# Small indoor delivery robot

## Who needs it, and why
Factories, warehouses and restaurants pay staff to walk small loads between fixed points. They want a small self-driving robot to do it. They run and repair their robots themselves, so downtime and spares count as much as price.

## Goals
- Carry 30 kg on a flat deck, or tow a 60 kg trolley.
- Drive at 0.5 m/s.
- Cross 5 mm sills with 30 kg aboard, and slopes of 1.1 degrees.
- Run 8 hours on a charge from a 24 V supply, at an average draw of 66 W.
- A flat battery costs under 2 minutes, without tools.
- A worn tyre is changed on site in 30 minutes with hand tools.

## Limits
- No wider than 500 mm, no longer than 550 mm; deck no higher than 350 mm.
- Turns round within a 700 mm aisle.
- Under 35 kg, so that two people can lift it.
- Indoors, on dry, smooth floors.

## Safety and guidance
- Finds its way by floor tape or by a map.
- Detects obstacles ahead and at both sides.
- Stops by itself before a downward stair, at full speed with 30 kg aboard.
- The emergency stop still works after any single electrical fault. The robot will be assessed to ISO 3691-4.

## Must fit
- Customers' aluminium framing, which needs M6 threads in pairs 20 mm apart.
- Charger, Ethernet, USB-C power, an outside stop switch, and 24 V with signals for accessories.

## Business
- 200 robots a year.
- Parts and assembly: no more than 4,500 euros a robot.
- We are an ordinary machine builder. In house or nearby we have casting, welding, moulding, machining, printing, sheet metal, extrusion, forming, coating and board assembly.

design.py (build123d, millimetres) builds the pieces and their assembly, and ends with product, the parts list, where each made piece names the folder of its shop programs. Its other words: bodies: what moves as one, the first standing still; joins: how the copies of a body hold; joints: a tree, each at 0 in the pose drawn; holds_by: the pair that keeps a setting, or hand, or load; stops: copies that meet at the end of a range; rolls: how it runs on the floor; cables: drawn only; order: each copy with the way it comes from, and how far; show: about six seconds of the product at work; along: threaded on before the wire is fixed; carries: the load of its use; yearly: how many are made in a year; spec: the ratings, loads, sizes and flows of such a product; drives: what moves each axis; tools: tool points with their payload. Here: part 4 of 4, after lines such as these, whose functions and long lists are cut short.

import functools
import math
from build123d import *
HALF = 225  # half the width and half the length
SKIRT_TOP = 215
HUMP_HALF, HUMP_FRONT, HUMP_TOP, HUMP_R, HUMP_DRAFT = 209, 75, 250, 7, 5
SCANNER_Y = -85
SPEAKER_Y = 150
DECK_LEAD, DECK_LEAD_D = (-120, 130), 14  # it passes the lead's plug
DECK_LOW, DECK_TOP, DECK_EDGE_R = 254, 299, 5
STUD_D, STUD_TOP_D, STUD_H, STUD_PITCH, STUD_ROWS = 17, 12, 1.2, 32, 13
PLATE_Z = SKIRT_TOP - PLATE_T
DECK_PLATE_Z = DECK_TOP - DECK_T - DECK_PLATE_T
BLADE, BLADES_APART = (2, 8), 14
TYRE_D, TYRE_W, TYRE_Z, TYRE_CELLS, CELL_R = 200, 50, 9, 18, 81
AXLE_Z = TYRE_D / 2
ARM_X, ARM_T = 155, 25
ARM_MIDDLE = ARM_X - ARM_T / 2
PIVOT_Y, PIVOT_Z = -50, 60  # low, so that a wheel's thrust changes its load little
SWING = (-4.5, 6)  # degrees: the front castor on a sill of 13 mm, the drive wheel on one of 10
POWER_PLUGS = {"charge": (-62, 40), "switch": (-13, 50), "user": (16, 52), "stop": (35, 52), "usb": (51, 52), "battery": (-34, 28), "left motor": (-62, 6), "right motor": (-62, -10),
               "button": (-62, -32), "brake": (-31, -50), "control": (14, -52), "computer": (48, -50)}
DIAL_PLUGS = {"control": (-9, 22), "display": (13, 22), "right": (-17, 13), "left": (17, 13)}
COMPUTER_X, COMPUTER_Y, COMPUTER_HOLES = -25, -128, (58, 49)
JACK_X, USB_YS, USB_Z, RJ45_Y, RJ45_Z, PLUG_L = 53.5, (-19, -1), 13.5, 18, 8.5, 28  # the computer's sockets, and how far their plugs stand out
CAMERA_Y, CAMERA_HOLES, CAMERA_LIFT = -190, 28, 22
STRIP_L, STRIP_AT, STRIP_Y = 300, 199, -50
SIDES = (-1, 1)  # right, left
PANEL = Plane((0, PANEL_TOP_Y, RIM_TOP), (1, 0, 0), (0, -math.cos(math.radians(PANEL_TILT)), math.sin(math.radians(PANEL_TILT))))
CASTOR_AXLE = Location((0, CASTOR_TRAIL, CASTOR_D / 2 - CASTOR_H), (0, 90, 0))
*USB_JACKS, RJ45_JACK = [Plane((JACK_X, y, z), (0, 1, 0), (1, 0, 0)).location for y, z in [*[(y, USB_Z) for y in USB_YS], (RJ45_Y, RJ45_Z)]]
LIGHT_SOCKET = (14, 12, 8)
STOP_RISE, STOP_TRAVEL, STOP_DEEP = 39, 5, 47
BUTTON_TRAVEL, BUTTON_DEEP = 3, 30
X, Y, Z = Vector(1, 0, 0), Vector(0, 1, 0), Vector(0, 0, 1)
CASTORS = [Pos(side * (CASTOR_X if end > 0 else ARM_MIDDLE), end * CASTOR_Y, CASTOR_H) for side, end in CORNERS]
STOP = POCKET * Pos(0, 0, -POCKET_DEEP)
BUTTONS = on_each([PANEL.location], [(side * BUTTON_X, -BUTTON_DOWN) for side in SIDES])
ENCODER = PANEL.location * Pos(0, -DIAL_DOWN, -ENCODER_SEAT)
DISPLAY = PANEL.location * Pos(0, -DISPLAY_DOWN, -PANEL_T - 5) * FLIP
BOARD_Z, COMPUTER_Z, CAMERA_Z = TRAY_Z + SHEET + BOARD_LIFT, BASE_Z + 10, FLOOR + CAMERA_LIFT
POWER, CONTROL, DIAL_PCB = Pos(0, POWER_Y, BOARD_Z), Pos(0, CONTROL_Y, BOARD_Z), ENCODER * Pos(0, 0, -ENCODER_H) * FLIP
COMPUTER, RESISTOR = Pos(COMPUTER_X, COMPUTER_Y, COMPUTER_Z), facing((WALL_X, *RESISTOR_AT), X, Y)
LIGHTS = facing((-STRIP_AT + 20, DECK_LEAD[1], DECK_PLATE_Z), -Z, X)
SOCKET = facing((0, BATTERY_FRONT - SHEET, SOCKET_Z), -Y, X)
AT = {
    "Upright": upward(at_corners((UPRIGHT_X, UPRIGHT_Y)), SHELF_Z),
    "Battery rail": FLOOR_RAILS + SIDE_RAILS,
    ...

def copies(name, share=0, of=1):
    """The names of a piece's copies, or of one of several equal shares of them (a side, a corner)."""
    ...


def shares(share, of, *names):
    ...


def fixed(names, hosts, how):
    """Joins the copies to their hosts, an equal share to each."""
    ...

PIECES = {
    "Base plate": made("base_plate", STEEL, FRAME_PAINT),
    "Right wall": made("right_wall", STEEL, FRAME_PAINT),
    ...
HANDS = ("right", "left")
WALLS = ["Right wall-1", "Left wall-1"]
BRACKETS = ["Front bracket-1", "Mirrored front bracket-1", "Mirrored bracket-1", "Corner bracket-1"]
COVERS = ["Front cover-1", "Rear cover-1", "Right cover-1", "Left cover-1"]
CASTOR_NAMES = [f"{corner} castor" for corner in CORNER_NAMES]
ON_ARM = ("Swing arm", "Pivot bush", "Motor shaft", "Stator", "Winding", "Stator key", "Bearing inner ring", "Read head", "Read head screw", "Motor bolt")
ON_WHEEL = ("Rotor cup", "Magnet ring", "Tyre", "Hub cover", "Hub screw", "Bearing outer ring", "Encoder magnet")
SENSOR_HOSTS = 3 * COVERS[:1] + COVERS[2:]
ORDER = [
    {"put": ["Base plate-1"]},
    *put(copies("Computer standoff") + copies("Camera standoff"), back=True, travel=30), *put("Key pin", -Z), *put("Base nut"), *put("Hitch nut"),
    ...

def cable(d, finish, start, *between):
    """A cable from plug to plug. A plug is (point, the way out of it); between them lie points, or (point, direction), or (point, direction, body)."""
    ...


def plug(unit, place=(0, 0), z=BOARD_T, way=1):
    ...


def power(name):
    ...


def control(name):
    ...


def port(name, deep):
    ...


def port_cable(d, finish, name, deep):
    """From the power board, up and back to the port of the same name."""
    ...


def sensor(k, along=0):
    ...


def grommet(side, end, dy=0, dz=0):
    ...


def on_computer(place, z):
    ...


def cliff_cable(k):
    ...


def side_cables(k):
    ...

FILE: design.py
# Rails and their loads
#   24 V, 15 A: battery -> socket -> power board (blade fuse) -> main switch -> power board. The charge inlet, 4 A, joins through a 5 A fuse and a diode; the control board sees the charger.
#   24 V motor rail, 10 A peak: precharge stage -> relays K1 and K2 in series, 16 A each -> each motor board (5 A peak) -> three phases to its stator. Each read head goes to its motor board.
#     The rail is charged through 10 ohm, which a transistor then bridges, so that the contacts close on 3 A at most.
#     Each coil runs through a 0.5 A fuse, its own pole of the stop socket with the bridging plug, and its own contact of the stop button: either relay alone cuts both drives.
#     The control board sees both loops, tries each relay at every start, and closes them only when it is told to start again.
#     Either relay, when it drops, lays the motor rail on the brake resistor: the motors stop the loaded robot from 0.5 m/s in 0.15 to 0.25 m, by the floor.
#     Pushed by hand, the robot puts 8 W into that resistor at 0.5 m/s and 37 W at 1 m/s. There is no holding brake yet: on the rated slope of 1.1 degrees only rolling resistance holds the robot.
#   24 V user output, 2 A, fused, direct and through relay K3: user socket.
#   5 V user rail, 5 A, from a converter of its own: 1 A direct and through K3 to the user socket, 3 A to USB-C, each fused.
#   The user socket's seven pins: these four supplies, their return, and a 24 V input and an open-drain output, 0.1 A, of the control board, by way of the power board.
#   5 V, 5 A: converter on the power board -> computer (scanner and camera by USB, Ethernet, antennas) and control board.
#   Control board: RS-485 to the motor boards; I2C to five obstacle and four cliff sensors; dial board (dial, display, buttons); speaker; light strips, which plug in under the deck.
#     A cliff sensor sees the floor 145 mm before the castor touches it. With 30 kg, the rated torque stops the robot from 0.5 m/s in 105 mm, one reading included.
# The leads of battery, brake resistor and motor phases are single wires. Every other cable holds all the cores of its plug, four for each sensor, and is drawn as one line.
# Each RS-485 plug, on the control board and on the motor boards, has a TVS array beside it. The transceivers are fail-safe: they read the idle, terminated bus as high.
# Plugs on one board differ in series, size or gender wherever a swap could do harm. Only the computer's are drawn
CABLES = [
    *[cable(3.6, colour, plug(SOCKET, (s * BLADES_APART / 2, 0), 18), ((s * 4, -74, 145), Z), ((-6 + s * 2.5, -74, 176), Z), ((-14 + s * 2.5, -48, 198), Y), ((-30 + s * 2.5, 114, 194), Y),
            plug(POWER * Pos(s * 3.6, 0), POWER_PLUGS["battery"])) for s, colour in zip(SIDES, ("black", "red"))],
    port_cable(5, "red", "switch", 26), port_cable(4.5, "red", "charge", 14), port_cable(5, "grey", "user", 14), port_cable(3.5, "black", "usb", 14), port_cable(3.5, "yellow", "stop", 14),
    cable(4, "yellow", power("button"), ((-66, 58, 176), -Y), ((-64, -50, 184), -Y), grommet(-1, -1, 1, -2), (-103, -92, 172), (-106, -132, 146), plug(STOP, z=-STOP_DEEP, way=-1)),
    cable(5, "red", power("control"), ((14, 61, 168), Z), ((14, 43, 186), -Y), ((14, 25, 168), -Z), control("power")),
    cable(4, "red", power("computer"), ((44, 36, 192), -Y), ((42, -72, 192), -Y), (26, -112, 160), (-24, -146, 110), on_computer((-21, -24.5), 4.8)),
    cable(3.5, "blue", on_computer((0, 24.5), 10.1), ((6, -103, 160), Z), ((18, -70, 190), Y), control("computer")),
    cable(4, "black", plug(AT["USB plug"][1], z=PLUG_L), ((70, COMPUTER_Y + USB_YS[1], 82), Z), (56, -122, 140), (14, -94, 176), ((0, SCANNER_Y, SKIRT_TOP - 7), -Z)),
    cable(4, "black", plug(AT["USB plug"][0], z=PLUG_L), ((70, COMPUTER_Y + USB_YS[0], 82), Z), (52, -164, 106), (16, -184, 104), ((0, CAMERA_Y, CAMERA_Z + 6), Z)),
    cable(5, "blue", plug(COMPUTER * RJ45_JACK, z=PLUG_L), ((73, COMPUTER_Y + RJ45_Y, 80), Z), ((64, -106, 170), Z), ((52, -70, 203), Y), ((-41, 130, 203), Y), port("ethernet", 28)),
    cable(4, "white", control("panel"), ((-15, -64, 182), -Y), (-8, -125, 140), plug(DIAL_PCB, DIAL_PLUGS["control"])),
    cable(2.5, "white", plug(DIAL_PCB, DIAL_PLUGS["display"]), ((0, -168, 178), PANEL.y_dir), plug(DISPLAY, z=6)),
    cable(3, "grey", control("sensors"), ((-40, -64, 180), -Y), (-40, -104, 148), (-16, -180, 104), (-2, -198, 82), sensor(1)),
    cable(2.5, "black", control("speaker"), ((28, 55, 194), Y), ((0, SPEAKER_Y - 15, SKIRT_TOP - 12), -Y)),
    cable(3, "green", control("lights"), ((-44, 48, 190), Y), grommet(-1, 1, -3, 2), (-116, 90, 186), ((*DECK_LEAD, PLATE_Z), Z), ((*DECK_LEAD, HUMP_TOP + 2), Z), ((-140, DECK_LEAD[1], 268), -X),
          ((-164, DECK_LEAD[1], 266), -X), plug(LIGHTS, z=LIGHT_SOCKET[2] - 5)),
    cable(2, "white", (plug(LIGHTS, (-LIGHT_SOCKET[0] / 2, 0), 2)[0], -X), ((-STRIP_AT, STRIP_Y + STRIP_L / 2, DECK_PLATE_Z - 1.2), Y)),
    *side_cables(0), *side_cables(1), *map(cliff_cable, range(4)),
]

product = {
    "name": "Indoor delivery robot",
    "yearly": 200,
    "pieces": PIECES,
    "bodies": {
        "frame": ["Base plate-1"],
        **{f"{hand} arm": shares(k, 2, *ON_ARM) + copies("Castor head", k, 4) for k, hand in enumerate(HANDS)},
        **{f"{hand} wheel": shares(k, 2, *ON_WHEEL) for k, hand in enumerate(HANDS)},
        **{f"{name} {part}": copies(f"Castor {part}", k, 4) for k, name in enumerate(CASTOR_NAMES) for part in ("fork", "wheel")},
        **{f"{hand} button": copies("Button cap", k, 2) for k, hand in enumerate(HANDS)},
        "dial": ["Encoder shaft-1", "Dial-1", "Dial screw-1"],
        "stop button": ["Stop head-1"],
    },
    "joins": [  # The studs of posts and castors, and the screws of motors, stop posts and frame, get thread locker where they touch no plastic
        *[join for name in ("Foot nut", "Bracket nut", "Wall top nut", "Rear nut", "Rail nut", "Wall standoff", "Tray stud", "Door pin") for join in fixed(name, WALLS, "press")],
        *fixed("Cover nut", BRACKETS, "press"),
        *[join for name, host in (("Base nut", "Base plate"), ("Hitch nut", "Base plate"), ("Computer standoff", "Base plate"), ("Camera standoff", "Base plate"), ("Tray nut", "Board tray"), ("Tray standoff", "Board tray"), ("Plate nut", "Upper plate"),
                                  ("Speaker nut", "Upper plate"), ("Mounting nut", "Deck plate"), ("Deck nut", "Deck plate"), ("Anchor nut", "Grip anchor"), ("Grip nut", "Grip anchor"),
                                  ("Socket stud", "Socket bracket"), ("Post stud", "Upper plate"), ("Key pin", "Base plate"), ("Resistor nut", "Left wall"), ("Screw retainer", "Battery door"),
                                  ("Pocket insert", "Stop pocket"), ("Pivot bush", "Swing arm"), ("Tyre", "Rotor cup"), ("USB plug", "Computer"), ("Ethernet plug", "Computer"))
          for join in fixed(name, copies(host), "press")],
        *fixed(copies("Bearing outer ring")[::2], copies("Rotor cup"), "press"),
        *fixed(copies("Bearing outer ring")[1::2], copies("Hub cover"), "press"),
        *fixed("Cover pin", copies("Cover block", 1, 2), "press"),
        *[join for name, host in (("Stator", "Motor shaft"), ("Magnet ring", "Rotor cup"), ("Encoder magnet", "Hub cover"), ("Display lens", "Front panel"), ("Door pad", "Battery door"),
                                  ("Light strip", "Deck plate"), ("Light socket", "Deck plate"), ("Cable clip", "Front cover"), ("Antenna", "Upper plate")) for join in fixed(name, copies(host), "glue")],
        *fixed("Stop washer", 2 * copies("Stop post"), "press"),
        *fixed("Circlip", ["Pivot shaft-1"], "snap"),
        *fixed("Cover block", 2 * COVERS, "glue"),  # solvent cement
        *fixed("Sensor holder", SENSOR_HOSTS, "glue"),  # epoxy
        *fixed("Sensor window", copies("Sensor holder"), "glue"),  # of a black grade that passes infrared
        *fixed("Grommet", WALLS, "snap"),
        ["Plate grommet-1", "Upper plate-1", "snap"],
        *fixed(["Main switch-1", "Ethernet port-1", "USB port-1"], ["Port panel-1"], "snap"),
        ["Encoder body-1", "Dial board-1", "solder"],
        ["Box tub-1", "Load cross-1", "rests"],
    ],
    "joints": [
        *[joint for side, hand in zip(SIDES, HANDS) for joint in (
            {"name": f"{hand} suspension", "type": "hinge", "on": "frame", "moves": f"{hand} arm", "at": [side * ARM_MIDDLE, PIVOT_Y, PIVOT_Z], "axis": [1, 0, 0], "range": list(SWING), "holds_by": "load"},
            {"name": f"{hand} wheel", "type": "hinge", "on": f"{hand} arm", "moves": f"{hand} wheel", "at": [side * (ARM_X + TYRE_Z + TYRE_W / 2), 0, AXLE_Z], "axis": [1, 0, 0]})],
        *[joint for at, name, body in zip(CASTORS, CASTOR_NAMES, ("right arm", "left arm", "frame", "frame")) for joint in (
            {"name": f"{name} swivel", "type": "hinge", "on": body, "moves": f"{name} fork", "at": list(at.position), "axis": [0, 0, 1]},
            {"name": f"{name} wheel", "type": "hinge", "on": f"{name} fork", "moves": f"{name} wheel", "at": list((at * CASTOR_AXLE).position), "axis": [1, 0, 0]})],
        *[{"name": f"{hand} button", "type": "slide", "on": "frame", "moves": f"{hand} button", "at": list(at.position), "axis": list(-PANEL.z_dir), "range": [0, BUTTON_TRAVEL]} for at, hand in zip(BUTTONS, HANDS)],
        {"name": "dial", "type": "hinge", "on": "frame", "moves": "dial", "at": list(ENCODER.position), "axis": list(PANEL.z_dir)},
        {"name": "stop button", "type": "slide", "on": "frame", "moves": "stop button", "at": list(STOP.position), "axis": [1, 0, 0], "range": [0, STOP_TRAVEL]},
    ],
    # On a level floor the arms stay at 0; sills and hollows rock them. The tyres carry 155 N of the empty robot and 295 N with 30 kg, the front castors 65 and 155.
    # At the rated torque the empty robot keeps 15 N on its front castors. With 30 kg it climbs 5 mm either way at a friction of 0.4, and brakes at 2 m/s2 without nodding.
    "stops": [{"joint": f"{hand} suspension", "at": angle, "between": [f"Swing arm-{k + 1}", f"Stop washer-{k + 2 * n + 1}"]} for k, hand in enumerate(HANDS) for n, angle in enumerate(SWING)],
    # Gearless, 2.2 N m/A. With 30 kg each wheel needs 2.6 N m to speed up on the rated slope, 2.3 to tow 60 kg up it (5.2 while speeding up), and 5 at a 5 mm step.
    "drives": [{"joint": f"{hand} wheel", "by": shares(k, 2, "Stator", "Magnet ring"), "rated": 4, "peak": 11, "speed": round(math.degrees(500 / AXLE_Z))} for k, hand in enumerate(HANDS)],
    "rolls": {"along": [0, -1, 0], "wheels": [[f"{hand} wheel", f"Tyre-{k + 1}"] for k, hand in enumerate(HANDS)] + [[f"{name} wheel", f"Castor wheel-{k + 1}"] for k, name in enumerate(CASTOR_NAMES)]},
    "tools": [{"on": "Deck plate-1", "at": [0, 0, DECK_TOP + STUD_H], "payload_kg": 30}],
    "carries": [{"on": ["Deck plate-1"], "newtons": 300}],  # through the deck cover, which lies on it
    "cables": CABLES,
    "order": ORDER,
    "show": [
        {"move": {"dial": 180, "left button": BUTTON_TRAVEL}, "seconds": 0.5},
        {"move": {"left button": 0}, "light": True, "seconds": 0.3},
        {"move": {"roll": 750}, "seconds": 1.8},
        {"move": {f"{name} swivel": 180 for name in CASTOR_NAMES}, "seconds": 0.6},
        {"move": {"roll": 0}, "seconds": 1.8},
        {"move": {"stop button": STOP_TRAVEL}, "seconds": 0.3},
    ],
    "spec": {"size": [2 * HALF, None, None], "grams": 27500, "volts": 24, "watts": 66, "run_hours": 8},  # with the battery, and without the trunk and its cross; 66 W is the most that it may draw on average
}
